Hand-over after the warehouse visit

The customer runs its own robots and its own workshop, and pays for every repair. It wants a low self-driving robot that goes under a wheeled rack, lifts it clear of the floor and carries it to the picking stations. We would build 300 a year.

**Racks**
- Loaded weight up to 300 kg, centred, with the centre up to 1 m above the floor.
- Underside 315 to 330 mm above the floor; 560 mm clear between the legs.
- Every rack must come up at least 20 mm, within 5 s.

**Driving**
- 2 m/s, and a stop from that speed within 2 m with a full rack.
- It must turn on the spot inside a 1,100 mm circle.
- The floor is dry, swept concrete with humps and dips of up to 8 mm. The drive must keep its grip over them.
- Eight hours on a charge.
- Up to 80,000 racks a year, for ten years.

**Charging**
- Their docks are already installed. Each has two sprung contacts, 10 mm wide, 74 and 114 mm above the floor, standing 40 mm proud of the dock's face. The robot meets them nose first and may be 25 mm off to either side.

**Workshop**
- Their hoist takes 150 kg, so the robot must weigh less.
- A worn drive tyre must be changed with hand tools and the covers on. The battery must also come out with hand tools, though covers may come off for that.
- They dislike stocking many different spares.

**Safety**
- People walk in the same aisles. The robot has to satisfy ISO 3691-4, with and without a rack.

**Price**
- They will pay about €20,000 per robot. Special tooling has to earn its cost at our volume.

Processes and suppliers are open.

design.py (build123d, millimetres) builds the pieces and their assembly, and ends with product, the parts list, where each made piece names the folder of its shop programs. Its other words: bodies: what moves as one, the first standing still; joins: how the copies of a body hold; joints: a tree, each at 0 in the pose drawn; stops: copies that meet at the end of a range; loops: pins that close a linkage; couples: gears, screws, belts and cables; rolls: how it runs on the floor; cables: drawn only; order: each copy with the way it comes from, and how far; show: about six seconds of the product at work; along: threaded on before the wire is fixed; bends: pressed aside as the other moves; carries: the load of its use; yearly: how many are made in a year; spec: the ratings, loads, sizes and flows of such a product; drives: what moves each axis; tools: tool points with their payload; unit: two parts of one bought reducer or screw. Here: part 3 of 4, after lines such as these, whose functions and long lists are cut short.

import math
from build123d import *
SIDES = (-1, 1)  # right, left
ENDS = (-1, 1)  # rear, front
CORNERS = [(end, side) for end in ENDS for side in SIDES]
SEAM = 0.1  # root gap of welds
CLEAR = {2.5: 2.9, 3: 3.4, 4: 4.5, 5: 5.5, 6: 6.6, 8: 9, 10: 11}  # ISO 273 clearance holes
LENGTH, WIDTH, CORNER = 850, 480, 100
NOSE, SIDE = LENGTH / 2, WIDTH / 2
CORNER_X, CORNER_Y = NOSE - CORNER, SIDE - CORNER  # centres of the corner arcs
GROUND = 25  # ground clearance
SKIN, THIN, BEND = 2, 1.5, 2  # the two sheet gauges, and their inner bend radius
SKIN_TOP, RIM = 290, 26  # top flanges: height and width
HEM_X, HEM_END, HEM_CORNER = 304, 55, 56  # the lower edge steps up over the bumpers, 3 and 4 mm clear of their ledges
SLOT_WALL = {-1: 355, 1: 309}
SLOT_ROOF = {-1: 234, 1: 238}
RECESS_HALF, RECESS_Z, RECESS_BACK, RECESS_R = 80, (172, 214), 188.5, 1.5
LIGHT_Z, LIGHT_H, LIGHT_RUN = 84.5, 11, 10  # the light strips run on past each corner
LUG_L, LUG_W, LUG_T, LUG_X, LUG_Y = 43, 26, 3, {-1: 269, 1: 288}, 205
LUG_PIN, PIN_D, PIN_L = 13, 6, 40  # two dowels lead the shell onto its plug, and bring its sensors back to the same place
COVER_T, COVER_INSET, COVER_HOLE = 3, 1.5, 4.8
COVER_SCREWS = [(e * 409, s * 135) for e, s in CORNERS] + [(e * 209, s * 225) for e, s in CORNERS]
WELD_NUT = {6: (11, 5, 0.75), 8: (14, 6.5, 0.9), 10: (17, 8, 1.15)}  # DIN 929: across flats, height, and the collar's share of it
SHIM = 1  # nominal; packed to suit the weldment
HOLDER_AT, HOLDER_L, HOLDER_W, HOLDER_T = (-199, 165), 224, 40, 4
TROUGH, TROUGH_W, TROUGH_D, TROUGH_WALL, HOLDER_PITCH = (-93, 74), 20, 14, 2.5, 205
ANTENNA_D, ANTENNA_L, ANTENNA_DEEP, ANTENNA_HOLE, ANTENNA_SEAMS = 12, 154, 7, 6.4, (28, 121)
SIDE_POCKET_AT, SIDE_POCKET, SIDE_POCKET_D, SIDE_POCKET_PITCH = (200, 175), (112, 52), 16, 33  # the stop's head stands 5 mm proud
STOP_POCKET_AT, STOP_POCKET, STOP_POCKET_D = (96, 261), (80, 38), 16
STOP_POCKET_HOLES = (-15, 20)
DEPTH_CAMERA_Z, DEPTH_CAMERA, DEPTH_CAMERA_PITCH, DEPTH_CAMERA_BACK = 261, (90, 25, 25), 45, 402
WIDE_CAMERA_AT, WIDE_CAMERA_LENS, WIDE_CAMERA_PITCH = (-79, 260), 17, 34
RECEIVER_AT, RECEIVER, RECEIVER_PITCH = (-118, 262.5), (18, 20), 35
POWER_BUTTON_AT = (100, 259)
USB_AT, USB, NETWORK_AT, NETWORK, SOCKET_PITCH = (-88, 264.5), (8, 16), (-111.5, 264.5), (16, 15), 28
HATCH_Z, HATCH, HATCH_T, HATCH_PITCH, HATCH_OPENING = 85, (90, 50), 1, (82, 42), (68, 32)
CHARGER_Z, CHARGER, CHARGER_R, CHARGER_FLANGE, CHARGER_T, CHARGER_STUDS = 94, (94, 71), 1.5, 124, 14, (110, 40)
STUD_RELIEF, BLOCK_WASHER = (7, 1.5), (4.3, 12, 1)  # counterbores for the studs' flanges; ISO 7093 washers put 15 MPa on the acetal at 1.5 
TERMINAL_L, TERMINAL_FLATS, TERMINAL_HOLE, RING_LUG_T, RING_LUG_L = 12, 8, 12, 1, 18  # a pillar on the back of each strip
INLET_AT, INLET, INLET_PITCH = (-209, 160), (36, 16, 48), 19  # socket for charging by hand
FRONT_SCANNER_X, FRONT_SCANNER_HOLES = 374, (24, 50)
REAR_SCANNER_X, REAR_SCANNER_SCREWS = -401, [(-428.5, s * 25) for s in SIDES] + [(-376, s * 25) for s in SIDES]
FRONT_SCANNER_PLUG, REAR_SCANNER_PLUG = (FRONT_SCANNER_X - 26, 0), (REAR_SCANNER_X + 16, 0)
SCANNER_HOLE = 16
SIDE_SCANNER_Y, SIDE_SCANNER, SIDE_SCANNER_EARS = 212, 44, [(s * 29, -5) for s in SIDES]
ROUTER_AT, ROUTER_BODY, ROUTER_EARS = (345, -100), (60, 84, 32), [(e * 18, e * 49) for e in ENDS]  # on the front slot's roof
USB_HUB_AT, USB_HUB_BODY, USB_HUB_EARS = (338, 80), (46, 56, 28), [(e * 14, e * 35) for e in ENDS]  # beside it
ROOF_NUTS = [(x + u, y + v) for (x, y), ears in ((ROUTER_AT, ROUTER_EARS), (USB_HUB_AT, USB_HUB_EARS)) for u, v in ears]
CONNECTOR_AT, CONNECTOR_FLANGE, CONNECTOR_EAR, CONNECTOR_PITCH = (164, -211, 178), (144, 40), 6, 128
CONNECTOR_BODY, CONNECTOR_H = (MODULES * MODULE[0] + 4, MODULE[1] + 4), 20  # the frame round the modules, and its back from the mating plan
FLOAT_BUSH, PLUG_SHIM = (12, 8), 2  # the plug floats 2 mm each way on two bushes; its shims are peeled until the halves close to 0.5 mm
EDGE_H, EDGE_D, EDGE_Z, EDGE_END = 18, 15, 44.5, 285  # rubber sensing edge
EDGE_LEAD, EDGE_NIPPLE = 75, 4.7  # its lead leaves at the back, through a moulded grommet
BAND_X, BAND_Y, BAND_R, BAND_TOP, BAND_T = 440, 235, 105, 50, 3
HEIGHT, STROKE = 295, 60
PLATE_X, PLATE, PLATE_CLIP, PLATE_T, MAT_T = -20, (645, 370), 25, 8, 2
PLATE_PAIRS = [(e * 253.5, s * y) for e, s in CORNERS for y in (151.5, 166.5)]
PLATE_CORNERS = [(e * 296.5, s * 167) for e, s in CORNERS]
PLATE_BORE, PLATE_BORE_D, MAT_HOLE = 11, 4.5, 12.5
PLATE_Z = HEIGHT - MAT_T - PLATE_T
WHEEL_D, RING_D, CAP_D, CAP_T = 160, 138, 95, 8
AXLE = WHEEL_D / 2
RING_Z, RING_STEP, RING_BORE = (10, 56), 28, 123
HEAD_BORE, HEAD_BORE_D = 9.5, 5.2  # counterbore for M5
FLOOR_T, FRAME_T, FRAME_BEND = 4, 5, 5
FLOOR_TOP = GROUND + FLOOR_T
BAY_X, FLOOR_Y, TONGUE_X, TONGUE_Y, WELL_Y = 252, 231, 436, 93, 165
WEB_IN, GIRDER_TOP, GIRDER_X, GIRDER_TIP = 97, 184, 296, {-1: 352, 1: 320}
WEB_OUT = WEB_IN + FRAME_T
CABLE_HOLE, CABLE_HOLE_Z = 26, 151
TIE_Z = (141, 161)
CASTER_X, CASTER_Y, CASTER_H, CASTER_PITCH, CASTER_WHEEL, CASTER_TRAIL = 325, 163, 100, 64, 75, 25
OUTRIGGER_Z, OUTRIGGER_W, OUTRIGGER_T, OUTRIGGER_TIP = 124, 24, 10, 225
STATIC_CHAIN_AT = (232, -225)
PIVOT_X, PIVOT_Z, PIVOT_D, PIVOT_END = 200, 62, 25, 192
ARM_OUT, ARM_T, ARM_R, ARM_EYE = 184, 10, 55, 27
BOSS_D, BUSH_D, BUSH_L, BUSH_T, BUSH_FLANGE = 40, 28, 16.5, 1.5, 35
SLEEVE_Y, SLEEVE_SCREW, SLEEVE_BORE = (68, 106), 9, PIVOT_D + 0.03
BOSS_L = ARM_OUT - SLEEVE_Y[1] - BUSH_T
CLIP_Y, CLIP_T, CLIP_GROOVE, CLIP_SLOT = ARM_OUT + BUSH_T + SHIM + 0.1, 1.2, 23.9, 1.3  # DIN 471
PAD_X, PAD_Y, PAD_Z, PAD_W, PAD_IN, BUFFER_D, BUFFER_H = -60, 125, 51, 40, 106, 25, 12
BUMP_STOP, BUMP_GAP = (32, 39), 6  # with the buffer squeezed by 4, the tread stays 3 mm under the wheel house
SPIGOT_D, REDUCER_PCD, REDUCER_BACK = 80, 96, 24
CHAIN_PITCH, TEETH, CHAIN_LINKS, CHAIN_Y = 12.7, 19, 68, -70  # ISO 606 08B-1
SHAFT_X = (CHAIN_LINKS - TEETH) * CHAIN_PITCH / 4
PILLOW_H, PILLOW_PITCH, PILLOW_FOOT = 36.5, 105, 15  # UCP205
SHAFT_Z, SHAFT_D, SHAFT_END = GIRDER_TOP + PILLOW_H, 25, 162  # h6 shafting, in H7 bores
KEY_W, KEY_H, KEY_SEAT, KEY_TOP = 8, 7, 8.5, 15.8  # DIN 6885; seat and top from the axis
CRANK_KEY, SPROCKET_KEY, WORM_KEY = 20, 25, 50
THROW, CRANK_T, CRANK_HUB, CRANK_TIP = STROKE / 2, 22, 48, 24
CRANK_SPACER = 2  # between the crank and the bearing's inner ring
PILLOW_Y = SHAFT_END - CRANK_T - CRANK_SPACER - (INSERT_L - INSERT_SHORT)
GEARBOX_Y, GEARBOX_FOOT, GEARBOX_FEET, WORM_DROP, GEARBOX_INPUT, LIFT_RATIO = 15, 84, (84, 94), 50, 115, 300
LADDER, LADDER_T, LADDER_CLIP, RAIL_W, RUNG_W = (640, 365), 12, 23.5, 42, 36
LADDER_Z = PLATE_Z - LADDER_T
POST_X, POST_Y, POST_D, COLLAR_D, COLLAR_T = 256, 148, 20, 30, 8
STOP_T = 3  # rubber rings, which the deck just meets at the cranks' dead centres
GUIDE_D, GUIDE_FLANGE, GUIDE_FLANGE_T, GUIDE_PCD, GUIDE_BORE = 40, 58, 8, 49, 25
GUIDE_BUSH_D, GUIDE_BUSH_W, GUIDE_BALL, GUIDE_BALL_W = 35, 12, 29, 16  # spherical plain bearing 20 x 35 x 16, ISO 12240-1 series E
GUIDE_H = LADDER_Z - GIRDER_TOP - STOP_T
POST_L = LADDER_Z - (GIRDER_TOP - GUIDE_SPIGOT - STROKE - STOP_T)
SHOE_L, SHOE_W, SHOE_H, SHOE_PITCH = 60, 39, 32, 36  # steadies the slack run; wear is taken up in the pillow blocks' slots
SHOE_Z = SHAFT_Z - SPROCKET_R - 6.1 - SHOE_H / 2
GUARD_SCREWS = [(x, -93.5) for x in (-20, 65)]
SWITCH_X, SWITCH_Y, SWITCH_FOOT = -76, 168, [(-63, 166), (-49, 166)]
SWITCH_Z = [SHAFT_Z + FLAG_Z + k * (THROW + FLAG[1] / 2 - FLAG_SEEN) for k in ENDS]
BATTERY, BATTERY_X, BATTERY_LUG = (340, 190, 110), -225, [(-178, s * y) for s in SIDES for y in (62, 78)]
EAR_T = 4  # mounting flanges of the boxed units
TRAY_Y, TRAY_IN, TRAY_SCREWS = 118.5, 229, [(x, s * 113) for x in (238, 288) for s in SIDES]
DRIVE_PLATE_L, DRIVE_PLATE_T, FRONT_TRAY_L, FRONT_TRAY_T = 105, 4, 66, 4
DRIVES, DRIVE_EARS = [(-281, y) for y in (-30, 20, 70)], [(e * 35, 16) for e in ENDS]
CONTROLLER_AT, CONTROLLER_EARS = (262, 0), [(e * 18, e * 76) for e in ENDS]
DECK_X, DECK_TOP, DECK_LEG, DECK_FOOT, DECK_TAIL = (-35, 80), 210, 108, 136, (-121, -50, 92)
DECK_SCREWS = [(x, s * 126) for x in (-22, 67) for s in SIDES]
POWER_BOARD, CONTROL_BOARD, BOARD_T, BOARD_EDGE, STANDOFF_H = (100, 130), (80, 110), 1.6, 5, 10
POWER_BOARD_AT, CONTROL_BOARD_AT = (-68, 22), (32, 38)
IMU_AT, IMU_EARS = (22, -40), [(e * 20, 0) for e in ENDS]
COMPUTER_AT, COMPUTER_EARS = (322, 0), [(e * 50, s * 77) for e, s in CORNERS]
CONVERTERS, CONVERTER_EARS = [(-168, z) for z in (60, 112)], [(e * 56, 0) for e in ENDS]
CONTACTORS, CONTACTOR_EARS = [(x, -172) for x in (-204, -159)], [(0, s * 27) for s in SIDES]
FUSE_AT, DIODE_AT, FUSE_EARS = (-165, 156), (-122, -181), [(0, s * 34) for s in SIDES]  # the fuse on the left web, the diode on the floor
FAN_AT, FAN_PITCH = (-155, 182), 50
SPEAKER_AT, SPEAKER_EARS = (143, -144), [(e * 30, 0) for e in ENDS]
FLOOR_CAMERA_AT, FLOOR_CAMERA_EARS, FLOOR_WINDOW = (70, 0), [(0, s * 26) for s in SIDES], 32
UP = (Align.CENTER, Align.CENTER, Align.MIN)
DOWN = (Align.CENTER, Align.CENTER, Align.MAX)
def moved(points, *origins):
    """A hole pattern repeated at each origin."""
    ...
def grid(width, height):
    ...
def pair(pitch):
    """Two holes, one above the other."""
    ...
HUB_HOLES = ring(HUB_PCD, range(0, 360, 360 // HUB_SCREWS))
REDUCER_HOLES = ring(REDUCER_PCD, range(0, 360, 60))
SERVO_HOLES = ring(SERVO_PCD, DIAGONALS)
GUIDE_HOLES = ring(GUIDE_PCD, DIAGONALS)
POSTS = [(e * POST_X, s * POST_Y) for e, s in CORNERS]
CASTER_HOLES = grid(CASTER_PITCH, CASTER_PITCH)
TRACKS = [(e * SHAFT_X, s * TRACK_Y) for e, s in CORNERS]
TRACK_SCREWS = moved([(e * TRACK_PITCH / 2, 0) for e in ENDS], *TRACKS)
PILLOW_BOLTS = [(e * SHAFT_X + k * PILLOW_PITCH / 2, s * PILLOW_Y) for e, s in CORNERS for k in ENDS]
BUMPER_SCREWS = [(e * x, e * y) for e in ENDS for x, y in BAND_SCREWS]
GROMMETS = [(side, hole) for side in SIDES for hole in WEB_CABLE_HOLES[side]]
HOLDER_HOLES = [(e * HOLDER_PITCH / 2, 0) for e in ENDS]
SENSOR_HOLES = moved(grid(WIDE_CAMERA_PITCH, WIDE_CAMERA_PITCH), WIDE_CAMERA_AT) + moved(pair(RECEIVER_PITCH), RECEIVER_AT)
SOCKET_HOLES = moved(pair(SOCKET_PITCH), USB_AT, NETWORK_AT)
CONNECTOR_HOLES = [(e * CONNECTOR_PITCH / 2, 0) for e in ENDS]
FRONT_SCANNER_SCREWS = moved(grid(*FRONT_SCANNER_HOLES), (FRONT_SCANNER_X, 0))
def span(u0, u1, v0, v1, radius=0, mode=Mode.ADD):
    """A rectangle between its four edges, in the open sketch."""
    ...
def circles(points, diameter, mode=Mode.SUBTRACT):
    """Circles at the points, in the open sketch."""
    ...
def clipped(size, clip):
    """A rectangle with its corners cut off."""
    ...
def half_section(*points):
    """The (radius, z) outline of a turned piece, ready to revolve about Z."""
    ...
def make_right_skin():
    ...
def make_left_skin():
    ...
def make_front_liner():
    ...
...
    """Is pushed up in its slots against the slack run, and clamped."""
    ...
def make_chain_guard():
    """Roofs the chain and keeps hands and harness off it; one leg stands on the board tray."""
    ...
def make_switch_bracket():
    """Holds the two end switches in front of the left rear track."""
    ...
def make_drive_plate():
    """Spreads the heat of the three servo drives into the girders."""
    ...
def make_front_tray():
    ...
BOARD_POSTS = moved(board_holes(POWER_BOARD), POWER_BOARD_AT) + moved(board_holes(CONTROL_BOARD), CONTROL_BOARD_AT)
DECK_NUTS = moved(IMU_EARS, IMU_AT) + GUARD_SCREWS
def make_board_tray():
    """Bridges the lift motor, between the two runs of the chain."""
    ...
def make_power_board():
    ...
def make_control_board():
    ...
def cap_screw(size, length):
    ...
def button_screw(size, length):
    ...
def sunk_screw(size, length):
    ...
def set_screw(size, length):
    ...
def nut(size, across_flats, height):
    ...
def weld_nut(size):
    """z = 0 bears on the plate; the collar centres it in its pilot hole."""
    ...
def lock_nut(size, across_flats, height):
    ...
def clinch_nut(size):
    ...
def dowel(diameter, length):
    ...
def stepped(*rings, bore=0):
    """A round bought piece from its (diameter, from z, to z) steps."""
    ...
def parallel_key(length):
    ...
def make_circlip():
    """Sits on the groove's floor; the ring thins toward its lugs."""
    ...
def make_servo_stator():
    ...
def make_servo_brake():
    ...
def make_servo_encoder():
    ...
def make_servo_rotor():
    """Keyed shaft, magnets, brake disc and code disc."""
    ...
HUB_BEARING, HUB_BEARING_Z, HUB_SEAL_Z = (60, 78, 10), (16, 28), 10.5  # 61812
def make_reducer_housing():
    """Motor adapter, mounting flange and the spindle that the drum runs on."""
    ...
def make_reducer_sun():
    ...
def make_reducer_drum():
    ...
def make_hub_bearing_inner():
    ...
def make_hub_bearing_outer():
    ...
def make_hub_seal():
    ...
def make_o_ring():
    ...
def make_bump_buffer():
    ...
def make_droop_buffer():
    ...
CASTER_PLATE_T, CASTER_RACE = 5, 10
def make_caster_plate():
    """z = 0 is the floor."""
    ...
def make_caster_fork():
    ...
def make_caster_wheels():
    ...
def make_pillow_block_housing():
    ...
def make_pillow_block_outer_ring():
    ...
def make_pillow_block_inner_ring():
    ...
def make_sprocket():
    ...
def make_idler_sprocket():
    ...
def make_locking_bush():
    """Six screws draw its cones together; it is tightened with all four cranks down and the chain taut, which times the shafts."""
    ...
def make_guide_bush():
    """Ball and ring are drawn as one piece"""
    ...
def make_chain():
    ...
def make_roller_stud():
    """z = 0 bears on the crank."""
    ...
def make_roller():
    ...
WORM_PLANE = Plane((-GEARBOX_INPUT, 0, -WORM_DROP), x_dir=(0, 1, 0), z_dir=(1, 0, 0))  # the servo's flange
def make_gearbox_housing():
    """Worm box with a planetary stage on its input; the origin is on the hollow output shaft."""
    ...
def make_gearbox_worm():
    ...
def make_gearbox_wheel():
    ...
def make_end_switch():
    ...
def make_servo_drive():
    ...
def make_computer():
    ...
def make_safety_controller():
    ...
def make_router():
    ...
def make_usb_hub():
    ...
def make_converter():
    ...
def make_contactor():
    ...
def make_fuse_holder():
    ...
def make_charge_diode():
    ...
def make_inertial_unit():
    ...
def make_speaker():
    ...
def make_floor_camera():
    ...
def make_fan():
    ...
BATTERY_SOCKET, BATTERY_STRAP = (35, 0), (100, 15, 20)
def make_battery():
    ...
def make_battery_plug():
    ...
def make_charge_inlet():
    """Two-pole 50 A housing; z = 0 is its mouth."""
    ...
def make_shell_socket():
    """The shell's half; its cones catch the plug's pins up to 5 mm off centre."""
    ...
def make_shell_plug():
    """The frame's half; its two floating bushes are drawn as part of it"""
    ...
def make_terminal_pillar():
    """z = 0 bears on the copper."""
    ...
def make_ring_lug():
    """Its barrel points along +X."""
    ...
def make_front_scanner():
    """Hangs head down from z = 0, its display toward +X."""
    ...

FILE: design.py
def make_rear_scanner():
    with BuildPart() as scanner:
        with BuildSketch():
            RectangleRounded(62, 62, 5)
        extrude(amount=-44)
        revolve(half_section((0, -44), (30, -44), (29, -73), (27, -76), (23, -76), (23, -81), (0, -81)), Axis.Z)
        for turn in (0, 90, 270):  # raised service flaps, each with a finger tab, two hinge lugs and a label panel
            wall = Plane.YZ.rotated((0, 0, turn)).offset(-31)
            with BuildSketch(wall):
                span(-22, 22, -43, -15, radius=1)
                span(-24, 24, -43, -32)
                Polygon((-9, -15), (9, -15), (5, -11), (-5, -11), align=None)
            extrude(amount=-2)
            with BuildSketch(wall.offset(-2)):
                span(-12, 12, -25, -21)
            extrude(amount=0.4, mode=Mode.SUBTRACT)
        with BuildSketch():
            circles(moved(REAR_SCANNER_SCREWS, (-REAR_SCANNER_X, 0)), 3, Mode.ADD)
        extrude(amount=-8, mode=Mode.SUBTRACT)
    return scanner.part


def make_side_scanner():
    """Hangs head down through the recess roof, on its flange."""
    with BuildPart() as scanner:
        with BuildSketch():
            RectangleRounded(68, SIDE_SCANNER, 5)
            circles(SIDE_SCANNER_EARS, CLEAR[3])
        extrude(amount=3)
        with BuildSketch(Plane.XY.offset(9)):
            add(clipped((SIDE_SCANNER, SIDE_SCANNER), 4))
        extrude(amount=-38)
        revolve(half_section((0, -29), (20, -29), (19, -41), (17.5, -43), (0, -43)), Axis.Z)
    return scanner.part


def make_depth_camera():
    length, height, depth = DEPTH_CAMERA
    with BuildPart() as camera:
        with BuildSketch():
            SlotOverall(length, height)
        extrude(amount=depth)
        with BuildSketch(Plane.XY.offset(depth)):
            SlotOverall(length - 4, height - 4)
        extrude(amount=-0.5, mode=Mode.SUBTRACT)
        with BuildSketch(Plane.XY.offset(depth)):  # two infrared lenses, the projector and the colour lens
            circles([(-29, 0), (21, 0), (33, 0)], 9, Mode.ADD)
            circles([(-8, 0)], 15, Mode.ADD)
        extrude(amount=-2, mode=Mode.SUBTRACT)
        with BuildSketch():
            circles([(e * DEPTH_CAMERA_PITCH / 2, 0) for e in ENDS], 3, Mode.ADD)
        extrude(amount=6, mode=Mode.SUBTRACT)
    return camera.part


def behind_panel(face, depth, flange, screws, size, mouth=None):
    """A fitting screwed behind the skin, its face flush in a window; z = 0 bears on the skin's inside."""
    with BuildPart() as fitting:
        extrude(face, amount=SKIN)
        extrude(face, amount=-depth)
        with BuildSketch():
            RectangleRounded(*flange, 3)
            circles(screws, size)
        extrude(amount=-6)
        if mouth:
            with Locations((0, 0, SKIN)):
                Box(*mouth, align=DOWN, mode=Mode.SUBTRACT)
    return fitting.part


def make_wide_camera():
    return behind_panel(Circle(WIDE_CAMERA_LENS / 2), 22, (39, 39), grid(WIDE_CAMERA_PITCH, WIDE_CAMERA_PITCH), 2.5)


def make_dock_receiver():
    return behind_panel(RectangleRounded(*RECEIVER, 4), 20, (20, 42), pair(RECEIVER_PITCH), 2.5, (12, 14, 1))


def make_usb_socket():
    return behind_panel(Rectangle(*USB), 26, (12, 36), pair(SOCKET_PITCH), 3, (5.2, 12.6, 9))


def make_network_socket():
    return behind_panel(Rectangle(*NETWORK), 28, (20, 36), pair(SOCKET_PITCH), 3, (12, 12, 14))


BUTTON_DEEP = 24  # short bodies, which pass the deck when the shell is lifted


def button_body(collar, height):
    """A 16 mm panel switch: z = 0 bears on the panel's front."""
    return stepped((collar, 0, height), (16, -14, 0), (13, -BUTTON_DEEP, -14))


def make_stop_button():
    return button_body(28, 6)


def make_stop_head():
    with BuildPart() as head:
        add(stepped((31, 9, 21)))
        fillet(head.edges().group_by(Axis.Z)[-1], 4)
        add(stepped((14, 6, 9)))
    return head.part


def make_push_button():
    with BuildPart() as button:
        add(button_body(20, 3))
        add(stepped((15, 3, 5)))
    return button.part


def make_selector():
    with BuildPart() as selector:
        add(button_body(22, 3))
        add(stepped((18, 3, 6)))
        with BuildSketch(Plane.XY.offset(6)):
            RectangleRounded(18, 6, 1.5, rotation=135)
        extrude(amount=9)
    return selector.part


def make_power_button():
    with BuildPart() as button:
        add(button_body(20, 4))
        with BuildSketch():
            RegularPolygon(12, 6, rotation=90)
        extrude(amount=3)
    return button.part


def make_antenna():
    with BuildPart() as antenna:
        Cylinder(ANTENNA_D / 2, ANTENNA_L, align=UP)
        fillet(antenna.edges().group_by(Axis.Z)[-1], 4)
        for seam in ANTENNA_SEAMS:  # between foot, sleeve and cap
            add(stepped((ANTENNA_D + 1, seam, seam + 0.6), bore=ANTENNA_D - 0.8), mode=Mode.SUBTRACT)
        Cylinder(6 / 2, 9, align=DOWN)
    return antenna.part


def make_light_strip():
    seat = LENS_SEAT - LENS_WALL
    with BuildPart() as strip:
        extrude(corner_band(seat - 0.05, seat - 2, LENS_HALF - 2), amount=5, both=True)
    return strip.part


def make_bumper_edge():
    """Hollow rubber profile round a switching strip."""
    with BuildPart() as edge:
        with BuildLine(Plane.XY.offset(EDGE_Z)) as path:
            FilletPolyline((EDGE_END, -BAND_Y), (BAND_X, -BAND_Y), (BAND_X, BAND_Y), (EDGE_END, BAND_Y), radius=BAND_R)
        with BuildSketch(Plane.YZ.offset(EDGE_END)):
            with Locations((-BAND_Y, EDGE_Z)):
                SlotOverall(2 * EDGE_D, EDGE_H)
            span(-BAND_Y - 0.05, -WIDTH, 0, HEIGHT, mode=Mode.INTERSECT)
        sweep(path=path.line)
        with BuildSketch():  # its ends lap over the skin, which lifts out behind them
            span(0, HEM_X + 1.5, -SIDE - 1.5, SIDE + 1.5)
        extrude(amount=HEIGHT, mode=Mode.SUBTRACT)
        with BuildSketch(Plane.YZ.offset(BAND_X + 1)):
            circles([(EDGE_LEAD, EDGE_Z)], EDGE_NIPPLE, Mode.ADD)
        extrude(amount=-BAND_T - 3)
    return edge.part


def make_grommet():
    return stepped((CABLE_HOLE + 4, -1.5, 0), (CABLE_HOLE, 0, FRAME_T), (CABLE_HOLE + 4, FRAME_T, FRAME_T + 1.5), bore=CABLE_HOLE - 4)


def make_scanner_grommet():
    return stepped((SCANNER_HOLE + 4, SKIN, SKIN + 1.5), (SCANNER_HOLE, 0, SKIN), bore=SCANNER_HOLE - 4)


def make_static_chain():
    """Stud and two links that reach the floor; z = 0 is the underside of the floor plate. The links are drawn as one piece"""
    with BuildPart() as chain:
        add(stepped((5, 0, FLOOR_T), (9, -2, 0)))
        for plane, length, middle in ((Plane.XZ, 12, -6.5), (Plane.YZ, 16, 8 - GROUND)):
            with BuildSketch(plane):
                with Locations((0, middle)):
                    SlotOverall(length, 9, rotation=90)
                    SlotOverall(length - 4, 5, rotation=90, mode=Mode.SUBTRACT)
            extrude(amount=1, both=True)
        add(stepped((2, -11, -10)))
    return chain.part


# ---------------------------------------------------------------- Places

X, Y, Z = Vector(1, 0, 0), Vector(0, 1, 0), Vector(0, 0, 1)


def facing(point, normal, x_dir=None):
    """A place whose z points along the normal."""
    return Plane(point, x_dir=x_dir or (Y if abs(normal.X) > 0.9 else X), z_dir=normal).location


def on(places, points, z=0, turned=False):
    """Each of the points, at height z on each of the places; turned: head down."""
    return [place * Pos(x, y, z) * Rot(180 * turned, 0, 0) for place in places for x, y in points]


def at(places, piece):
    return [place * piece for place in places]


def level(z):
    return [Pos(0, 0, z)]


def on_end(end, point, inset=0):
    """A place on the nose or tail, looking out, its y up."""
    return facing((end * (NOSE - inset), *point), X * end, Y * end)


def on_side(side, point, inset=0):
    """A place on a side wall, looking out, its x forward."""
    return facing((point[0], side * (SIDE - inset), point[1]), Y * side)


ORIGIN = [(0, 0)]
BOTH_SIDES = [Rot(0, 0, 180), Location()]  # right, left: of a piece drawn on the left
BOTH_ENDS = [Rot(0, 0, 180), Location()]  # rear, front: of a piece drawn at the front
FLOOR = level(FLOOR_TOP)
GIRDERS = level(GIRDER_TOP)
CASTERS = [Pos(e * CASTER_X, s * CASTER_Y, 0) for e, s in CORNERS]
ROCKERS = [facing((0, s * ARM_OUT, AXLE), Y * s) for s in SIDES]
WHEELS = [facing((0, s * ARM_OUT, AXLE), Y * s, X * -s) for s in SIDES]
PIVOTS = [facing((PIVOT_X, 0, PIVOT_Z), Y * s) for s in SIDES]
PADS = [Pos(PAD_X, s * PAD_Y, PAD_Z + ARM_T) * turn for s, turn in zip(SIDES, BOTH_SIDES)]  # on top of the rockers' pads
GEARBOX = Pos(SHAFT_X, GEARBOX_Y, SHAFT_Z)
SERVOS = on(ROCKERS, ORIGIN, -REDUCER_BACK) + [GEARBOX * WORM_PLANE.location]
SHAFTS = [facing((e * SHAFT_X, 0, SHAFT_Z), Z, Y) for e in ENDS]
SHAFT_ENDS = [facing((e * SHAFT_X, 0, SHAFT_Z), Y * s, Z) for e, s in CORNERS]
PILLOWS = [Location((e * SHAFT_X, s * PILLOW_Y, GIRDER_TOP), (0, 0, 90 + 90 * s)) for e, s in CORNERS]
SPROCKETS = [facing((e * SHAFT_X, CHAIN_Y, SHAFT_Z), -Y, Z * -e) for e in ENDS]
CRANKS = on(SHAFT_ENDS, ORIGIN, SHAFT_END - CRANK_T)
ROLLERS = on(CRANKS, [(-THROW, 0)], CRANK_T)
GUIDES = on(GIRDERS, POSTS)
COLLARS = on(level(LADDER_Z - POST_L - COLLAR_T), POSTS, turned=True)
DECK = [Pos(PLATE_X, 0, LADDER_Z)]
SHOE = facing((0, -WEB_IN, SHOE_Z), -Y)
SWITCHES = [facing((SWITCH_X, SWITCH_Y, z), X) for z in SWITCH_Z]
LIGHTS = [Location((e * CORNER_X, s * CORNER_Y, LIGHT_Z), (0, 0, math.degrees(math.atan2(s, e)))) for e, s in CORNERS]
LUG_Z = {-1: CASTER_H + FRAME_T, 1: OUTRIGGER_Z + OUTRIGGER_T}
LUGS = [Location((e * LUG_X[e], s * LUG_Y, LUG_Z[e]), (0, 0, 90 - 90 * s)) for e, s in CORNERS]
CONNECTOR = Pos(*CONNECTOR_AT)
PLUG_SEATS = on([CONNECTOR], CONNECTOR_HOLES, -CONNECTOR_H - PLUG_SHIM)
HOLDERS = [on_side(s, HOLDER_AT) for s in SIDES]
ANTENNAS = [place * Pos(TROUGH[1] - 0.2, 0, -ANTENNA_DEEP) * Rot(0, -90, 0) for place in HOLDERS]
STOP_POCKET_PLACE = on_end(1, STOP_POCKET_AT, STOP_POCKET_D)
SIDE_POCKET_PLACE = facing((SIDE_POCKET_AT[0], SIDE - SIDE_POCKET_D, SIDE_POCKET_AT[1]), Y, -X)
FRONT_STOP, RESET = on([STOP_POCKET_PLACE], [(u, 0) for u in STOP_POCKET_HOLES])
SIDE_STOP, SELECTOR, RELEASE = on([SIDE_POCKET_PLACE], [(k * SIDE_POCKET_PITCH, 0) for k in (-1, 0, 1)])
POWER_BUTTON = on_end(-1, POWER_BUTTON_AT)
BUTTONS = [FRONT_STOP, RESET, SIDE_STOP, SELECTOR, RELEASE, POWER_BUTTON]
CHARGER_PLACE = [on_end(1, (0, CHARGER_Z), SKIN)]
STRIPS = on(CHARGER_PLACE, STRIP_PLACES, STRIP_SEAT)
TERMINALS = [strip * Rot(0, 180, 0) for strip in STRIPS]
SIDE_SCANNERS = on(BOTH_SIDES, [(0, SIDE_SCANNER_Y)], RECESS_Z[1] + LUG_T)
INLET_LUG = Pos(SKIN - SLOT_WALL[-1], INLET_AT[0], INLET_AT[1] - INLET[1] / 2)
DRIVE_PLACES = on(GIRDERS, DRIVES, DRIVE_PLATE_T)
CONTROLLER = Pos(*CONTROLLER_AT, GIRDER_TOP + FRONT_TRAY_T)
ROUTER, USB_HUB = on(level(SLOT_ROOF[1]), [ROUTER_AT, USB_HUB_AT], SKIN)
CONVERTER_PLACES = [facing((x, WEB_OUT, z), Y) for x, z in CONVERTERS]
BATTERY_STOP = facing((BATTERY_X + BATTERY[0] / 2, 0, FLOOR_TOP + SEAM + (TIE_Z[1] - TIE_Z[0]) / 2), X)
FUSE_PLACE = facing((FUSE_AT[0], WEB_IN, FUSE_AT[1]), -Y, Z)
BOARD_Z = DECK_TOP - SKIN + STANDOFF_H
GEARBOX_SEATS = on([GEARBOX], grid(*GEARBOX_FEET), -GEARBOX_FOOT)
UNIT_SCREWS = (on(FLOOR, moved(COMPUTER_EARS, COMPUTER_AT) + moved(CONTACTOR_EARS, *CONTACTORS) + moved(FUSE_EARS, DIODE_AT)
                  + moved(SPEAKER_EARS, SPEAKER_AT) + moved(FLOOR_CAMERA_EARS, FLOOR_CAMERA_AT), EAR_T)
               + on(CONVERTER_PLACES, CONVERTER_EARS, EAR_T) + on([FUSE_PLACE], FUSE_EARS, EAR_T) + on(DRIVE_PLACES, DRIVE_EARS, EAR_T)
               + on([CONTROLLER], CONTROLLER_EARS, EAR_T) + on(level(DECK_TOP), moved(IMU_EARS, IMU_AT), EAR_T))

if __name__ == "__main__":
    assembly = Compound(children=[
        Pos(0, 0, GROUND) * make_floor_plate(),  # Floor plate-1
        make_right_girder(),  # Right girder-1
        make_left_girder(),  # Left girder-1
        *at([Location((0, s * CASTER_Y, 0), (0, 0, 180)) for s in SIDES], make_caster_bracket()),  # Caster bracket
        *at(on(CASTERS[:2], CASTER_HOLES, CASTER_H + FRAME_T), weld_nut(8)),  # Caster weld nut
        *at(LUGS[2:], make_outrigger()),  # Outrigger
        *at(on(LUGS[2:], [(0, LUG_PIN)], -OUTRIGGER_T), dowel(PIN_D, PIN_L)),  # Shell pin
        *at(PLUG_SEATS, make_plug_arm()),  # Plug arm
        *at(on(PADS, ORIGIN, BUFFER_H + BUMP_GAP), make_bump_stop()),  # Bump stop
        *at([facing((e * BAY_X, 0, sum(TIE_Z) / 2), X * -e) for e in ENDS] + [BATTERY_STOP], make_cross_tie()),  # Cross tie
        Pos(SHAFT_X, 0, SHAFT_Z - GEARBOX_FOOT - SHIM) * make_gearbox_shelf(),  # Gearbox shelf-1
        *at(on(GEARBOX_SEATS, ORIGIN, -SHIM - FRAME_T, turned=True), weld_nut(6)),  # Gearbox weld nut
        *at(on(GIRDERS, PILLOW_BOLTS, -FRAME_T, turned=True), weld_nut(10)),  # Pillow weld nut
        *at([facing((x, s * WEB_IN, z), Y * s) for s, (x, z) in GROMMETS], make_grommet()),  # Grommet
        *at(on(PIVOTS, ORIGIN, SLEEVE_Y[0]), make_pivot_sleeve()),  # Pivot sleeve
        PIVOTS[0] * make_pivot_shaft(),  # Pivot shaft-1
        *at([facing((PIVOT_X + PIVOT_D / 2 + 10, s * (SLEEVE_Y[0] + SLEEVE_SCREW), PIVOT_Z), X) for s in SIDES], set_screw(8, 10)),  # Pivot set screw
        *at(CASTERS, make_caster_plate()),  # Caster plate
        *at(CASTERS, make_caster_fork()),  # Caster fork
        *at(on(CASTERS, [(-CASTER_TRAIL, 0)], CASTER_WHEEL / 2), make_caster_wheels()),  # Caster wheels
        *at(on(CASTERS, CASTER_HOLES, CASTER_H - CASTER_PLATE_T, turned=True), cap_screw(8, 16)),  # Caster screw
        Pos(*STATIC_CHAIN_AT, GROUND) * make_static_chain(),  # Static chain-1

        *at([facing((0, s * (ARM_OUT - ARM_T / 2), AXLE), -Y) for s in SIDES], make_rocker_arm()),  # Rocker arm
        *at(on(PIVOTS, ORIGIN, ARM_OUT - BOSS_L), make_rocker_boss()),  # Rocker boss
        *at(on(PADS, ORIGIN, -ARM_T), make_rocker_pad()),  # Rocker pad
        *at([facing((CASTER_X, s * CASTER_Y, CASTER_H + ARM_T / 2), Z * s) for s in SIDES], make_caster_pad()),  # Caster pad
        *at([p * Pos(0, 0, z) * Rot(turn, 0, 0) for p in PIVOTS for z, turn in ((ARM_OUT - BOSS_L, 180), (ARM_OUT, 0))], stepped((BUSH_FLANGE, 0, BUSH_T), (BUSH_D, BUSH_T - BUSH_L, 0), bore=PIVOT_D + 0.05)),  # Rocker bush
        *at(on(PIVOTS, ORIGIN, ARM_OUT + BUSH_T + 0.05), tube(PIVOT_D + 0.1, BUSH_FLANGE, SHIM, 0)),  # Rocker shim
        *at(on(PIVOTS, ORIGIN, CLIP_Y + 0.05), make_circlip()),  # Circlip
        *at(PADS, make_bump_buffer()),  # Bump buffer
        *at(on(PADS, ORIGIN, -ARM_T), make_droop_buffer()),  # Droop buffer
        *at(ROCKERS, make_reducer_housing()),  # Reducer housing
        *at(ROCKERS, make_reducer_sun()),  # Reducer sun
        *at(WHEELS, make_reducer_drum()),  # Reducer drum
        *at([p * Pos(0, 0, z) for p in ROCKERS for z in HUB_BEARING_Z], make_hub_bearing_inner()),  # Hub bearing inner ring
        *at([p * Pos(0, 0, z) for p in ROCKERS for z in HUB_BEARING_Z], make_hub_bearing_outer()),  # Hub bearing outer ring
        *at(on(ROCKERS, ORIGIN, HUB_SEAL_Z), make_hub_seal()),  # Hub seal
        *at(on(ROCKERS, REDUCER_HOLES, -ARM_T, turned=True), cap_screw(6, 18)),  # Reducer screw
        *at(on(ROCKERS, ORIGIN, 0.78 - REDUCER_BACK), make_o_ring()),  # Flange O-ring
        *at(SERVOS, make_servo_stator()),  # Servo stator
        *at(SERVOS, make_servo_brake()),  # Servo brake
        *at(SERVOS, make_servo_encoder()),  # Servo encoder
        *at(SERVOS, make_servo_rotor()),  # Servo rotor
        *at(on(SERVOS, SERVO_HOLES, -8, turned=True), cap_screw(5, 16)),  # Servo screw
        *at(WHEELS, make_hub_ring()),  # Hub ring
        *at(WHEELS, make_tread()),  # Tread
        *at(WHEELS, make_hub_cap()),  # Hub cap
        *at(on(WHEELS, HUB_HOLES, RING_Z[1] - HEAD_BORE_D), cap_screw(5, 35)),  # Hub screw
        *at(on(WHEELS, CAP_HOLES, RING_Z[1] - HEAD_BORE_D), cap_screw(5, 10)),  # Hub cap screw

        SHAFTS[0] * make_idler_shaft(),  # Idler shaft-1
        SHAFTS[1] * make_drive_shaft(),  # Drive shaft-1
        *at([shaft * Pos(s * CRANK_KEY_Y, 0, KEY_SEAT) for shaft in SHAFTS for s in SIDES], parallel_key(CRANK_KEY)),  # Crank key
        SHAFTS[1] * Rot(180, 0, 0) * Pos(SPROCKET_KEY_Y, 0, KEY_SEAT) * parallel_key(SPROCKET_KEY),  # Sprocket key-1
        SHAFTS[1] * Pos(GEARBOX_Y, 0, KEY_SEAT) * parallel_key(WORM_KEY),  # Gearbox key-1
        *at(PILLOWS, make_pillow_block_housing()),  # Pillow block
        *at(PILLOWS, make_pillow_block_outer_ring()),  # Pillow outer ring
        *at(PILLOWS, make_pillow_block_inner_ring()),  # Pillow inner ring
        *at(on(GIRDERS, PILLOW_BOLTS, PILLOW_FOOT), tube(10.5, 20, 2, 0)),  # Pillow washer
        *at(on(GIRDERS, PILLOW_BOLTS, PILLOW_FOOT + 2), cap_screw(10, 35)),  # Pillow screw
        SPROCKETS[0] * make_idler_sprocket(),  # Idler sprocket-1
        SPROCKETS[0] * make_locking_bush(),  # Locking bush-1
        SPROCKETS[1] * make_sprocket(),  # Sprocket-1
        SPROCKETS[1] * facing((KEY_SEAT + KEY_H + 12, 0, 14), X) * set_screw(6, 12),  # Sprocket set screw-1
        facing((0, CHAIN_Y, SHAFT_Z), -Y) * make_chain(),  # Chain-1
        SHOE * make_chain_shoe(),  # Chain shoe-1
        *at(on([SHOE], [(e * SHOE_PITCH / 2, 0) for e in ENDS], FRAME_T), cap_screw(5, 20)),  # Shoe screw
        *at(on(CRANKS, ORIGIN, -CRANK_SPACER), tube(SHAFT_D + 0.1, 35, CRANK_SPACER, 0)),  # Crank spacer
        *at(CRANKS, make_crank()),  # Crank
        *at([p * facing((KEY_SEAT + KEY_H + 8, 0, CRANK_T / 2), X) for p in CRANKS], set_screw(6, 8)),  # Crank set screw
        *at(ROLLERS, make_roller_stud()),  # Roller stud
        *at(ROLLERS, make_roller()),  # Roller
        GEARBOX * make_gearbox_housing(),  # Gearbox housing-1
        SERVOS[2] * make_gearbox_worm(),  # Gearbox worm-1
        GEARBOX * facing((0, 0, 0), Y, Z) * make_gearbox_wheel(),  # Gearbox wheel-1
        *at(on(GEARBOX_SEATS, ORIGIN, -SHIM), tube(6.4, 18, SHIM, 0)),  # Gearbox shim
        *at(on(GEARBOX_SEATS, ORIGIN, 10), cap_screw(6, 25)),  # Gearbox screw
        *at(GUIDES, make_guide_housing()),  # Guide housing
        *at(on(GUIDES, ORIGIN, GUIDE_H - GUIDE_BUSH_W / 2), make_guide_bush()),  # Guide bush
        *at(on(GUIDES, GUIDE_HOLES, GUIDE_FLANGE_T), cap_screw(5, 14)),  # Guide screw
        *at(on(level(LADDER_Z), POSTS), make_guide_post()),  # Guide post
        *at(on(GUIDES, ORIGIN, GUIDE_H), tube(COLLAR_D, GUIDE_D, STOP_T, 0)),  # Rest ring
        *at(on(level(LADDER_Z - POST_L), POSTS), tube(POST_D + 1, COLLAR_D, STOP_T, 0)),  # Stop ring
        *at(COLLARS, make_post_collar()),  # Post collar
        *at(COLLARS, sunk_screw(8, 20)),  # Collar screw
        make_switch_bracket(),  # Switch bracket-1
        *at(on(GIRDERS, SWITCH_FOOT, LUG_T), cap_screw(5, 10)),  # Switch bracket screw
        *at(SWITCHES, make_end_switch()),  # End switch
        *at(on(SWITCHES, ORIGIN, LUG_T), nut(8, 13, 4)),  # End switch nut
        *at([facing((x, y, SHAFT_Z - THROW), -Y) for x, y in TRACKS], make_track()),  # Track
        *at(DECK, make_lift_frame()),  # Lift frame
        *at(on(level(PLATE_Z), TRACK_SCREWS), sunk_screw(6, 25)),  # Track screw
        *at(on(level(PLATE_Z), POSTS), tube(8.4, 16, 1.6, 0)),  # Post washer
        *at(on(level(PLATE_Z + 1.6), POSTS), button_screw(8, 30)),  # Post screw

        *at([DECK[0] * turn for turn in BOTH_SIDES], make_skirt()),  # Skirt
        *at([DECK[0] * facing((*spot, LADDER_T / 2), Vector(out)) * Pos(0, 0, THIN + 0.1 * abs(out[0])) for spot, out in SKIRT_HOLES], button_screw(4, 10)),  # Skirt screw
        *at(on(DECK, ORIGIN, LADDER_T), make_load_plate()),  # Load plate
        *at(on(DECK, ORIGIN, LADDER_T + PLATE_T), make_mat()),  # Mat
        *at(on(DECK, PLATE_PAIRS, LADDER_T + PLATE_T - PLATE_BORE_D), cap_screw(6, 14)),  # Plate screw
        *at(on(DECK, PLATE_CORNERS, LADDER_T + PLATE_T), sunk_screw(5, 16)),  # Plate corner screw

        Pos(BATTERY_X, 0, FLOOR_TOP) * make_battery(),  # Battery-1
        Pos(BATTERY_X + BATTERY_SOCKET[0], BATTERY_SOCKET[1], FLOOR_TOP + BATTERY[2]) * make_battery_plug(),  # Battery plug-1
        *at(on(FLOOR, moved(BATTERY_LUG, (BATTERY_X, 0)), EAR_T), cap_screw(4, 8)),  # Battery screw
        *at(on(FLOOR, [COMPUTER_AT]), make_computer()),  # Computer
        *at(on(FLOOR, CONTACTORS), make_contactor()),  # Contactor
        FUSE_PLACE * make_fuse_holder(),  # Main fuse-1
        *at(on(FLOOR, [DIODE_AT]), make_charge_diode()),  # Charge diode
        *at(on(FLOOR, [SPEAKER_AT]), make_speaker()),  # Speaker
        *at(on(FLOOR, [FLOOR_CAMERA_AT]), make_floor_camera()),  # Floor camera
        *at(on(FLOOR, [FAN_AT]), make_fan()),  # Fan
        *at(on(FLOOR, moved(grid(FAN_PITCH, FAN_PITCH), FAN_AT), 25), tube(4.3, 9, 0.8, 0)),  # Fan washer
        *at(on(FLOOR, moved(grid(FAN_PITCH, FAN_PITCH), FAN_AT), 25.8), cap_screw(4, 30)),  # Fan screw
        CONVERTER_PLACES[0] * make_converter(),  # Converter 24 V-1
        CONVERTER_PLACES[1] * make_converter(),  # Converter 12 V-1
        *at(GIRDERS, make_drive_plate()),  # Drive plate
        *at(DRIVE_PLACES, make_servo_drive()),  # Servo drive
        *at(GIRDERS, make_front_tray()),  # Front tray
        CONTROLLER * make_safety_controller(),  # Safety controller-1
        *at(UNIT_SCREWS, cap_screw(4, 8)),  # Unit screw
        *at(on([Pos(0, 0, GIRDER_TOP + DRIVE_PLATE_T) * turn for turn in BOTH_ENDS], TRAY_SCREWS) + on(GIRDERS, DECK_SCREWS, SKIN), cap_screw(5, 10)),  # Tray screw
        make_board_tray(),  # Board tray-1
        *at(on(level(DECK_TOP - SKIN), DECK_NUTS, turned=True), clinch_nut(4)),  # Tray nut
        make_chain_guard(),  # Chain guard-1
        *at(on(level(DECK_TOP + THIN), GUARD_SCREWS), button_screw(4, 6)),  # Guard screw
        *at(on(level(DECK_TOP - SKIN), BOARD_POSTS), tube(3, 4.2, STANDOFF_H, 0)),  # Standoff
        Pos(*POWER_BOARD_AT, BOARD_Z) * make_power_board(),  # Power board-1
        Pos(*CONTROL_BOARD_AT, BOARD_Z) * make_control_board(),  # Control board-1
        Pos(*IMU_AT, DECK_TOP) * make_inertial_unit(),  # Inertial unit-1
        *at(on(level(BOARD_Z), BOARD_POSTS, BOARD_T), cap_screw(3, 6)),  # Board screw
        *at(PLUG_SEATS, tube(5.3, 15, PLUG_SHIM, 0)),  # Plug shim
        CONNECTOR * make_shell_plug(),  # Shell plug-1
        *at(on(PLUG_SEATS, ORIGIN, PLUG_SHIM + FLOAT_BUSH[1]), cap_screw(5, 20)),  # Plug screw

        *at(BOTH_ENDS, make_bumper_band()),  # Bumper band
        *at(BOTH_ENDS, make_bumper_ledge()),  # Bumper ledge
        *at(on(FLOOR, BUMPER_SCREWS, BAND_T), cap_screw(5, 8)),  # Bumper screw
        *at(BOTH_ENDS, make_bumper_edge()),  # Bumper edge
        make_right_skin(),  # Right skin-1
        make_left_skin(),  # Left skin-1
        make_rear_liner(),  # Rear liner-1
        make_front_liner(),  # Front liner-1
        make_front_roof(),  # Front roof-1
        *at(BOTH_SIDES, make_wheel_house()),  # Wheel house
        *at(BOTH_SIDES, make_recess_wall()),  # Recess wall
        *at(BOTH_SIDES, make_recess_roof()),  # Recess roof
        STOP_POCKET_PLACE * make_stop_pocket_wall(),  # Stop pocket wall-1
        STOP_POCKET_PLACE * make_stop_pocket_panel(),  # Stop pocket panel-1
        SIDE_POCKET_PLACE * make_side_pocket_wall(),  # Side pocket wall-1
        SIDE_POCKET_PLACE * make_side_pocket_panel(),  # Side pocket panel-1
        *at(LUGS, make_shell_lug()),  # Shell lug
        *at(on(LUGS, ORIGIN, FRAME_T), tube(5.3, 15, 1.2, 0)),  # Shell washer
        *at(on(LUGS, ORIGIN, FRAME_T + 1.2), cap_screw(5, 12)),  # Shell screw
        CONNECTOR * Pos(0, 0, CONNECTOR_H) * make_connector_lug(),  # Connector lug-1
        CONNECTOR * make_shell_socket(),  # Shell socket-1
        *at(on([CONNECTOR], CONNECTOR_HOLES, CONNECTOR_H - CONNECTOR_EAR, turned=True), cap_screw(4, 10)),  # Connector screw
        *at(on(level(SLOT_ROOF[1]), ROOF_NUTS, turned=True), clinch_nut(4)),  # Roof nut
        ROUTER * make_router(),  # Router-1
        USB_HUB * make_usb_hub(),  # USB hub-1
        *at(on(level(SLOT_ROOF[1] + SKIN), ROOF_NUTS, EAR_T), cap_screw(4, 8)),  # Roof screw
        INLET_LUG * make_inlet_lug(),  # Inlet lug-1
        on_end(-1, INLET_AT, NOSE - SLOT_WALL[-1] - 1) * make_charge_inlet(),  # Charge inlet-1
        *at(on([INLET_LUG], moved(pair(INLET_PITCH), (20, 0)), INLET[1]), cap_screw(3, 20)),  # Inlet screw
        *at(on(level(SKIN_TOP - SKIN), COVER_SCREWS, turned=True) + on(HOLDERS, HOLDER_HOLES, -SKIN, turned=True), clinch_nut(4)),  # Clinch nut
        Pos(0, 0, SKIN_TOP) * make_top_cover(),  # Top cover-1
        *at(on(level(SKIN_TOP + COVER_T), COVER_SCREWS), sunk_screw(4, 10)),  # Cover screw
        on_end(-1, (0, HATCH_Z)) * make_hatch(),  # Hatch-1
        *at(on([on_end(-1, (0, HATCH_Z))], grid(*HATCH_PITCH), -SKIN, turned=True), clinch_nut(3)),  # Hatch nut
        *at(on([on_end(-1, (0, HATCH_Z))], grid(*HATCH_PITCH), HATCH_T), button_screw(3, 5)),  # Hatch screw
        *at(LIGHTS, make_light_diffuser()),  # Light diffuser
        *at(LIGHTS, make_light_strip()),  # Light strip
        *at(HOLDERS, make_antenna_holder()),  # Antenna holder
        *at(ANTENNAS, make_antenna()),  # Antenna
        *at(on(ANTENNAS, ORIGIN, -TROUGH_WALL - 0.2, turned=True), nut(6, 8, 2)),  # Antenna nut
        *at(on(HOLDERS, HOLDER_HOLES, HOLDER_T), button_screw(4, 10)),  # Holder screw
        *at(CHARGER_PLACE, make_charging_block()),  # Charging block
        *at(STRIPS, make_contact_strip()),  # Contact strip
        *at(on(CHARGER_PLACE, moved(STRIP_HOLES, *STRIP_PLACES) + grid(*CHARGER_STUDS), -CHARGER_T, turned=True), tube(*BLOCK_WASHER, 0)),  # Block washer
        *at(on(CHARGER_PLACE, moved(STRIP_HOLES, *STRIP_PLACES), -CHARGER_T - BLOCK_WASHER[2], turned=True), cap_screw(4, 14)),  # Strip screw
        *at(TERMINALS, make_terminal_pillar()),  # Terminal pillar
        *at(on(TERMINALS, ORIGIN, TERMINAL_L), make_ring_lug()),  # Ring lug
        *at(on(TERMINALS, ORIGIN, TERMINAL_L + RING_LUG_T), tube(5.3, 10, 0.5, 0)),  # Terminal washer
        *at(on(TERMINALS, ORIGIN, TERMINAL_L + RING_LUG_T + 0.5), cap_screw(5, 8)),  # Terminal screw
        *at(on(CHARGER_PLACE, grid(*CHARGER_STUDS), turned=True), stepped((5.5, 0, 1), (4, 1, 25))),  # Weld stud
        *at(on(CHARGER_PLACE, grid(*CHARGER_STUDS), -CHARGER_T - BLOCK_WASHER[2], turned=True), lock_nut(4, 7, 5)),  # Stud nut
        Pos(FRONT_SCANNER_X, 0, SLOT_ROOF[1]) * make_front_scanner(),  # Front scanner-1
        *at([Pos(*REAR_SCANNER_PLUG, SLOT_ROOF[-1]), Pos(*FRONT_SCANNER_PLUG, SLOT_ROOF[1])], make_scanner_grommet()),  # Scanner grommet
        make_camera_bracket(),  # Camera bracket-1
        *at([Pos(x, y, SLOT_ROOF[1] + SKIN * (2 if x > FRONT_SCANNER_X else 1)) for x, y in FRONT_SCANNER_SCREWS], cap_screw(5, 10)),  # Front scanner screw
        Pos(REAR_SCANNER_X, 0, SLOT_ROOF[-1]) * make_rear_scanner(),  # Rear scanner-1
        *at(on(level(SLOT_ROOF[-1] + SKIN), REAR_SCANNER_SCREWS), button_screw(3, 8)),  # Rear scanner screw
        *at(SIDE_SCANNERS, make_side_scanner()),  # Side scanner
        *at(on(SIDE_SCANNERS, SIDE_SCANNER_EARS, 3), cap_screw(3, 6)),  # Side scanner screw
        on_end(1, (0, DEPTH_CAMERA_Z), NOSE - DEPTH_CAMERA_BACK) * make_depth_camera(),  # Depth camera-1
        *at([facing((DEPTH_CAMERA_BACK - SKIN, s * DEPTH_CAMERA_PITCH / 2, DEPTH_CAMERA_Z), -X) for s in SIDES], cap_screw(3, 6)),  # Depth camera screw
        on_end(1, WIDE_CAMERA_AT, SKIN) * make_wide_camera(),  # Wide camera-1
        on_end(1, RECEIVER_AT, SKIN) * make_dock_receiver(),  # Dock receiver-1
        *at([on_end(1, spot) for spot in SENSOR_HOLES], button_screw(2.5, 6)),  # Sensor screw
        on_end(-1, USB_AT, SKIN) * make_usb_socket(),  # USB socket-1
        on_end(-1, NETWORK_AT, SKIN) * make_network_socket(),  # Network socket-1
        *at([on_end(-1, spot) for spot in SOCKET_HOLES], button_screw(3, 8)),  # Socket screw
        FRONT_STOP * make_stop_button(),  # Front stop button-1
        FRONT_STOP * make_stop_head(),  # Front stop head-1
        SIDE_STOP * make_stop_button(),  # Side stop button-1
        SIDE_STOP * make_stop_head(),  # Side stop head-1
        RESET * make_push_button(),  # Push button-1
        RELEASE * make_push_button(),  # Release button-1
        SELECTOR * make_selector(),  # Mode selector-1
        POWER_BUTTON * make_power_button(),  # Power button-1
        *at(on(BUTTONS, ORIGIN, -SKIN, turned=True), nut(16, 19, 3)),  # Button nut
    ])

# ---------------------------------------------------------------- Product

def made(name, material, finish, **more):
    return {name: {"folder": name.lower().replace(" ", "_"), "material": material, "finish": finish, **more}}


def bought(name, what, finish=None, material=None, grams=None, threads=None, **more):
    given = {"bought": what, "finish": finish, "material": material, "grams": grams, "threads": threads, **more}
    return {name: {key: value for key, value in given.items() if value is not None}}


def thread(size, pitch, start, end, points=ORIGIN, male=False):
    return [{"male": male, "d": size, "pitch": pitch, "from": [x, y, start], "to": [x, y, end]} for x, y in points]


WHITE, FRAME_GREY, BLACK = "#f2f2f4 paint", "dark grey paint", "#161616 plastic"
S235, S355, DC01, C45, ALU = "mild steel S235", "structural steel S355", "steel DC01", "steel C45", "aluminium 6061-T6"
SHAFTING, FREE_CUTTING, SHEET_ALU = "hardened shaft steel", "free-cutting steel 11SMnPb30", "aluminium 5052-H32"
SERVO_NAME = "brushless servo motor 48 V 400 W, 60 mm flange, 1.27 N m, 3000 rpm, with 24 V spring brake and SIL 2 encoder with two outputs"
REDUCER_NAME = "planetary hub reducer 12:1, 60 N m, on two 61812 bearings with lip seal"
GEARBOX_NAME = "worm gearbox size 50, 30:1, 120 N m at 300 rpm in, with 10:1 planetary input stage, hollow shaft 25"
CASTER_NAME = "twin-wheel swivel castor 75 mm, polyurethane, plate 84 x 84, 150 kg"
PILLOW_NAME = "pillow block UCP205, shaft 25, 36.5 high, bolts 105 apart"
ROLLER_NAME = "cam follower KR26, needle bearing, stud 10 x 23 with M10 x 1"
STOP_NAME = "emergency stop button 16 mm, 31 mm head, twist release, 2 NC"
SIDE_STOP_NAME = "latching mushroom stop button 16 mm, 31 mm grey head, twist release, 2 NC"
MODULE_NAME = "modules 14.6 x 34.2: one of 4 x 40 A, three of 25 x 4 A, one of 2 x Ethernet, one USB 3"
BUTTON_THREAD = thread(16, 1, -14, 0, male=True)
# Screws, and the rollers' studs, are set with medium threadlocker.
SCREWS = {
    "Pivot set screw": "ISO4026 M8x10", "Caster screw": "ISO4762 M8x16", "Shell pin": "ISO2338 6x40", "Post washer": "ISO7089 M8", "Connector screw": "ISO4762 M4x10",
    "Reducer screw": "ISO4762 M6x18", "Servo screw": "ISO4762 M5x16", "Hub screw": "ISO4762 M5x35", "Hub cap screw": "ISO4762 M5x10", "Pillow washer": "ISO7089 M10",
    "Pillow screw": "ISO4762 M10x35", "Sprocket set screw": "ISO4026 M6x12", "Shoe screw": "ISO4762 M5x20", "Crank set screw": "ISO4026 M6x8",
    "Gearbox screw": "ISO4762 M6x25", "Guide screw": "ISO4762 M5x14", "Switch bracket screw": "ISO4762 M5x10", "End switch nut": "ISO4035 M8x1", "Track screw": "ISO10642 M6x25",
    "Collar screw": "ISO10642 M8x20", "Post screw": "ISO7380 M8x30", "Skirt screw": "ISO7380 M4x10", "Plate corner screw": "ISO10642 M5x16", "Battery screw": "ISO4762 M4x8", "Fan screw": "ISO4762 M4x30",
    "Unit screw": "ISO4762 M4x8", "Tray screw": "ISO4762 M5x10", "Standoff": "STANDOFF M3x10", "Board screw": "ISO4762 M3x6", "Bumper screw": "ISO4762 M5x8",
    "Shell screw": "ISO4762 M5x12", "Inlet screw": "ISO4762 M3x20", "Clinch nut": "CLINCH M4", "Hatch screw": "ISO7380 M3x5", "Holder screw": "ISO7380 M4x10",
    "Strip screw": "ISO4762 M4x14", "Stud nut": "ISO10511 M4", "Front scanner screw": "ISO4762 M5x10", "Rear scanner screw": "ISO7380 M3x8", "Side scanner screw": "ISO4762 M3x6",
    "Depth camera screw": "ISO4762 M3x6", "Sensor screw": "ISO7380 M2.5x6", "Socket screw": "ISO7380 M3x8",
    "Fan washer": "ISO7089 M4", "Tray nut": "CLINCH M4", "Hatch nut": "CLINCH M3", "Guard screw": "ISO7380 M4x6", "Terminal washer": "DIN137 M5", "Terminal screw": "ISO4762 M5x8",
    "Plug screw": "ISO4762 M5x20", "Roof nut": "CLINCH M4", "Roof screw": "ISO4762 M4x8",
}
BRIGHT_SCREWS = ("Hub screw", "Hub cap screw", "Plate corner screw", "Hatch screw", "Holder screw", "Rear scanner screw", "Sensor screw", "Socket screw")
PIECES = [
    *[made(name, S355, FRAME_GREY) for name in ("Floor plate", "Rocker arm", "Rocker pad", "Caster pad", "Bump stop", "Outrigger", "Plug arm")],
    *[made(name, S235, WHITE) for name in ("Shell lug", "Bumper band")],
    made("Chain guard", DC01, "yellow paint"),
    *[made(name, S235, FRAME_GREY) for name in ("Right girder", "Left girder", "Caster bracket", "Cross tie", "Gearbox shelf", "Pivot sleeve", "Rocker boss")],
    *[made(name, DC01, WHITE) for name in ("Right skin", "Left skin", "Rear liner", "Front liner", "Front roof", "Wheel house", "Recess wall", "Recess roof", "Stop pocket wall", "Stop pocket panel",
                                           "Side pocket wall", "Side pocket panel", "Inlet lug", "Connector lug", "Top cover", "Bumper ledge")],
    *[made(name, C45, "blackened steel") for name in ("Crank", "Track")],
    *[made(name, SHAFTING, "bright steel") for name in ("Idler shaft", "Drive shaft", "Pivot shaft", "Guide post")],
    *[made(name, C45, "#9b9894 steel") for name in ("Hub ring", "Hub cap")],
    *[made(name, DC01, "zinc steel") for name in ("Switch bracket", "Camera bracket")],
    *[made(name, SHEET_ALU, "aluminium") for name in ("Drive plate", "Front tray", "Board tray")],
    made("Post collar", FREE_CUTTING, "zinc steel"),
    made("Tread", "TPU", "#1c1c1c plastic"),
    made("Chain shoe", "acetal (POM)", "white plastic"),
    made("Guide housing", ALU, "aluminium"),
    made("Lift frame", S355, "black paint"),
    made("Skirt", DC01, "black paint"),
    made("Load plate", ALU, "black anodised aluminium"),
    made("Mat", "rubber NBR", "#3a3a3a rubber"),
    made("Hatch", "stainless steel 304", "#8f8c88 steel"),
    made("Light diffuser", "PC", "#10f5b8 plastic"),
    made("Antenna holder", "ABS", "#f2f2f4 plastic"),
    made("Charging block", "acetal (POM)", "#f2f2f4 plastic"),
    made("Contact strip", "copper", "copper"),
    made("Power board", "FR4", "green"),
    made("Control board", "FR4", "green"),
    *[bought(name, size, "zinc steel" if name in BRIGHT_SCREWS else None) for name, size in SCREWS.items()],
    bought("Plate screw", "ISO4762 M6x14", "blackened steel"),
    bought("Cover screw", "ISO10642 M4x10", "#d8d8da paint"),
    bought("Flange O-ring", "ORING 54x2"),
    bought("Weld stud", "weld stud M4 x 25, ISO 13918 PT, steel 4.8", "copper plated steel", S235, 2, thread(4, 0.7, 2, 25, male=True)),
    *[bought(f"{name} weld nut", f"hexagon weld nut DIN 929 M{size}", "steel", S235, grams, thread(size, pitch, -collar, height - collar))
      for name, size, pitch, grams in (("Gearbox", 6, 1, 2.8), ("Caster", 8, 1.25, 5.3), ("Pillow", 10, 1.5, 9.6)) for _, height, collar in [WELD_NUT[size]]],
    bought("Block washer", "large washer ISO 7093 M4, 4.3 x 12 x 1", "zinc steel", "steel", 0.8),
    bought("Plug shim", "laminated shim washer 5.3 x 15, 2 mm nominal", "bright steel", "stainless steel 304", 2.4),
    bought("Crank spacer", "support ring DIN 988 25 x 35 x 2", "bright steel", "steel", 7.4),
    bought("Rocker shim", "pack of DIN 988 shim rings 25 x 35, 1 mm nominal", "bright steel", "steel", 3.7),
    bought("Gearbox shim", "laminated shim washer 6.4 x 18, 1 mm nominal", "bright steel", "stainless steel 304", 1.7),
    bought("Shell washer", "large washer ISO 7093 M5, 5.3 x 15 x 1.2", "zinc steel", "steel", 1.4),
    bought("Stop ring", "rubber washer 21 x 30 x 3, 70 Shore A", "black rubber", "rubber NBR", 1.4),
    bought("Rest ring", "rubber washer 30 x 40 x 3, 70 Shore A", "black rubber", "rubber NBR", 2.1),
    bought("Grommet", "cable grommet for a 26 mm hole in 5 mm plate, 22 mm bore", "black rubber", "rubber EPDM", 2.2),
    bought("Scanner grommet", "cable bush for a 16 mm hole in 2 mm sheet, 12 mm bore", "black rubber", "rubber EPDM", 0.6),
    bought("Button nut", "panel nut M16 x 1", "steel", "brass", 3, thread(16, 1, 0, 3)),
    bought("Antenna nut", "panel nut M6 x 0.75", "brass", "brass", 0.5, thread(6, 0.75, 0, 2)),
    bought("Circlip", "shaft circlip DIN 471 25 x 1.2, groove 23.9 x 1.3", "blackened spring steel", "spring steel", 1.8, flexible=True),
    bought("Rocker bush", "flanged composite bush 25 x 28 x 16.5, flange 35", "tin-plated steel", "steel strip with sintered bronze and PTFE lining", 19),
    bought("Guide bush", "self-aligning polymer spherical bush 20 x 35 x 16, dry running, for sliding shafts", "black plastic", "PA6-GF30", 13),
    *[bought(name, f"parallel key DIN6885 A 8 x 7 x {length}, steel C45", "bright steel", C45, 0.4 * length) for name, length in (("Crank key", CRANK_KEY), ("Sprocket key", SPROCKET_KEY), ("Gearbox key", WORM_KEY))],
    bought("Bump buffer", "rubber buffer 25 x 12 with M6 stud", "black rubber", "rubber NR", 14, thread(6, 1, -ARM_T - 6, 0, male=True)),
    bought("Droop buffer", "rubber buffer 25 x 12 with M6 nut", "black rubber", "rubber NR", 12, thread(6, 1, -7, 0)),
    bought("Static chain", "earthing chain on an M5 stud", "dark steel", "stainless steel 304", 3.5, thread(5, 0.8, 0, FLOOR_T, male=True)),
    bought("Caster plate", CASTER_NAME, "zinc steel", "steel", 380),
    bought("Caster fork", CASTER_NAME, "zinc steel", "steel", 560),
    bought("Caster wheels", CASTER_NAME, "#2a2a2a plastic", "polyurethane on aluminium", 420),
    bought("Servo stator", SERVO_NAME, "black paint", "aluminium", 950),
    bought("Servo brake", SERVO_NAME, "dark steel", "steel", 420),
    bought("Servo encoder", SERVO_NAME, "red plastic", "aluminium", 130),
    bought("Servo rotor", SERVO_NAME, "bright steel", "steel", 400),
    bought("Reducer housing", REDUCER_NAME, "dark steel", "steel", 1500, thread(6, 1, 0, 9, REDUCER_HOLES) + thread(5, 0.8, -REDUCER_BACK, 12 - REDUCER_BACK, SERVO_HOLES)),
    bought("Reducer sun", REDUCER_NAME, "bright steel", "steel", 130),
    bought("Reducer drum", REDUCER_NAME, "dark steel", "steel", 1400, thread(5, 0.8, RING_STEP, RING_Z[0], HUB_HOLES) + thread(5, 0.8, RING_Z[1] - CAP_T, RING_Z[1] - CAP_T - 8.5, CAP_HOLES)),
    bought("Hub bearing inner ring", REDUCER_NAME, "bright steel", "bearing steel 100Cr6", 55),
    bought("Hub bearing outer ring", REDUCER_NAME, "bright steel", "bearing steel 100Cr6", 50),
    bought("Hub seal", REDUCER_NAME, "black rubber", "rubber NBR", 12),
    bought("Gearbox housing", GEARBOX_NAME, "#3f6fa8 paint", "aluminium", 2500, [{"male": False, "d": 5, "pitch": 0.8, "from": tuple(WORM_PLANE.from_local_coords((x, y, 0))), "to": tuple(WORM_PLANE.from_local_coords((x, y, 12)))} for x, y in SERVO_HOLES]),
    bought("Gearbox worm", GEARBOX_NAME, "bright steel", "steel", 650),
    bought("Gearbox wheel", GEARBOX_NAME, "bronze", "bronze on steel", 1150),
    bought("Pillow block", PILLOW_NAME, "green paint", "cast iron", 610),
    bought("Pillow outer ring", PILLOW_NAME, "bright steel", "bearing steel 100Cr6", 105),
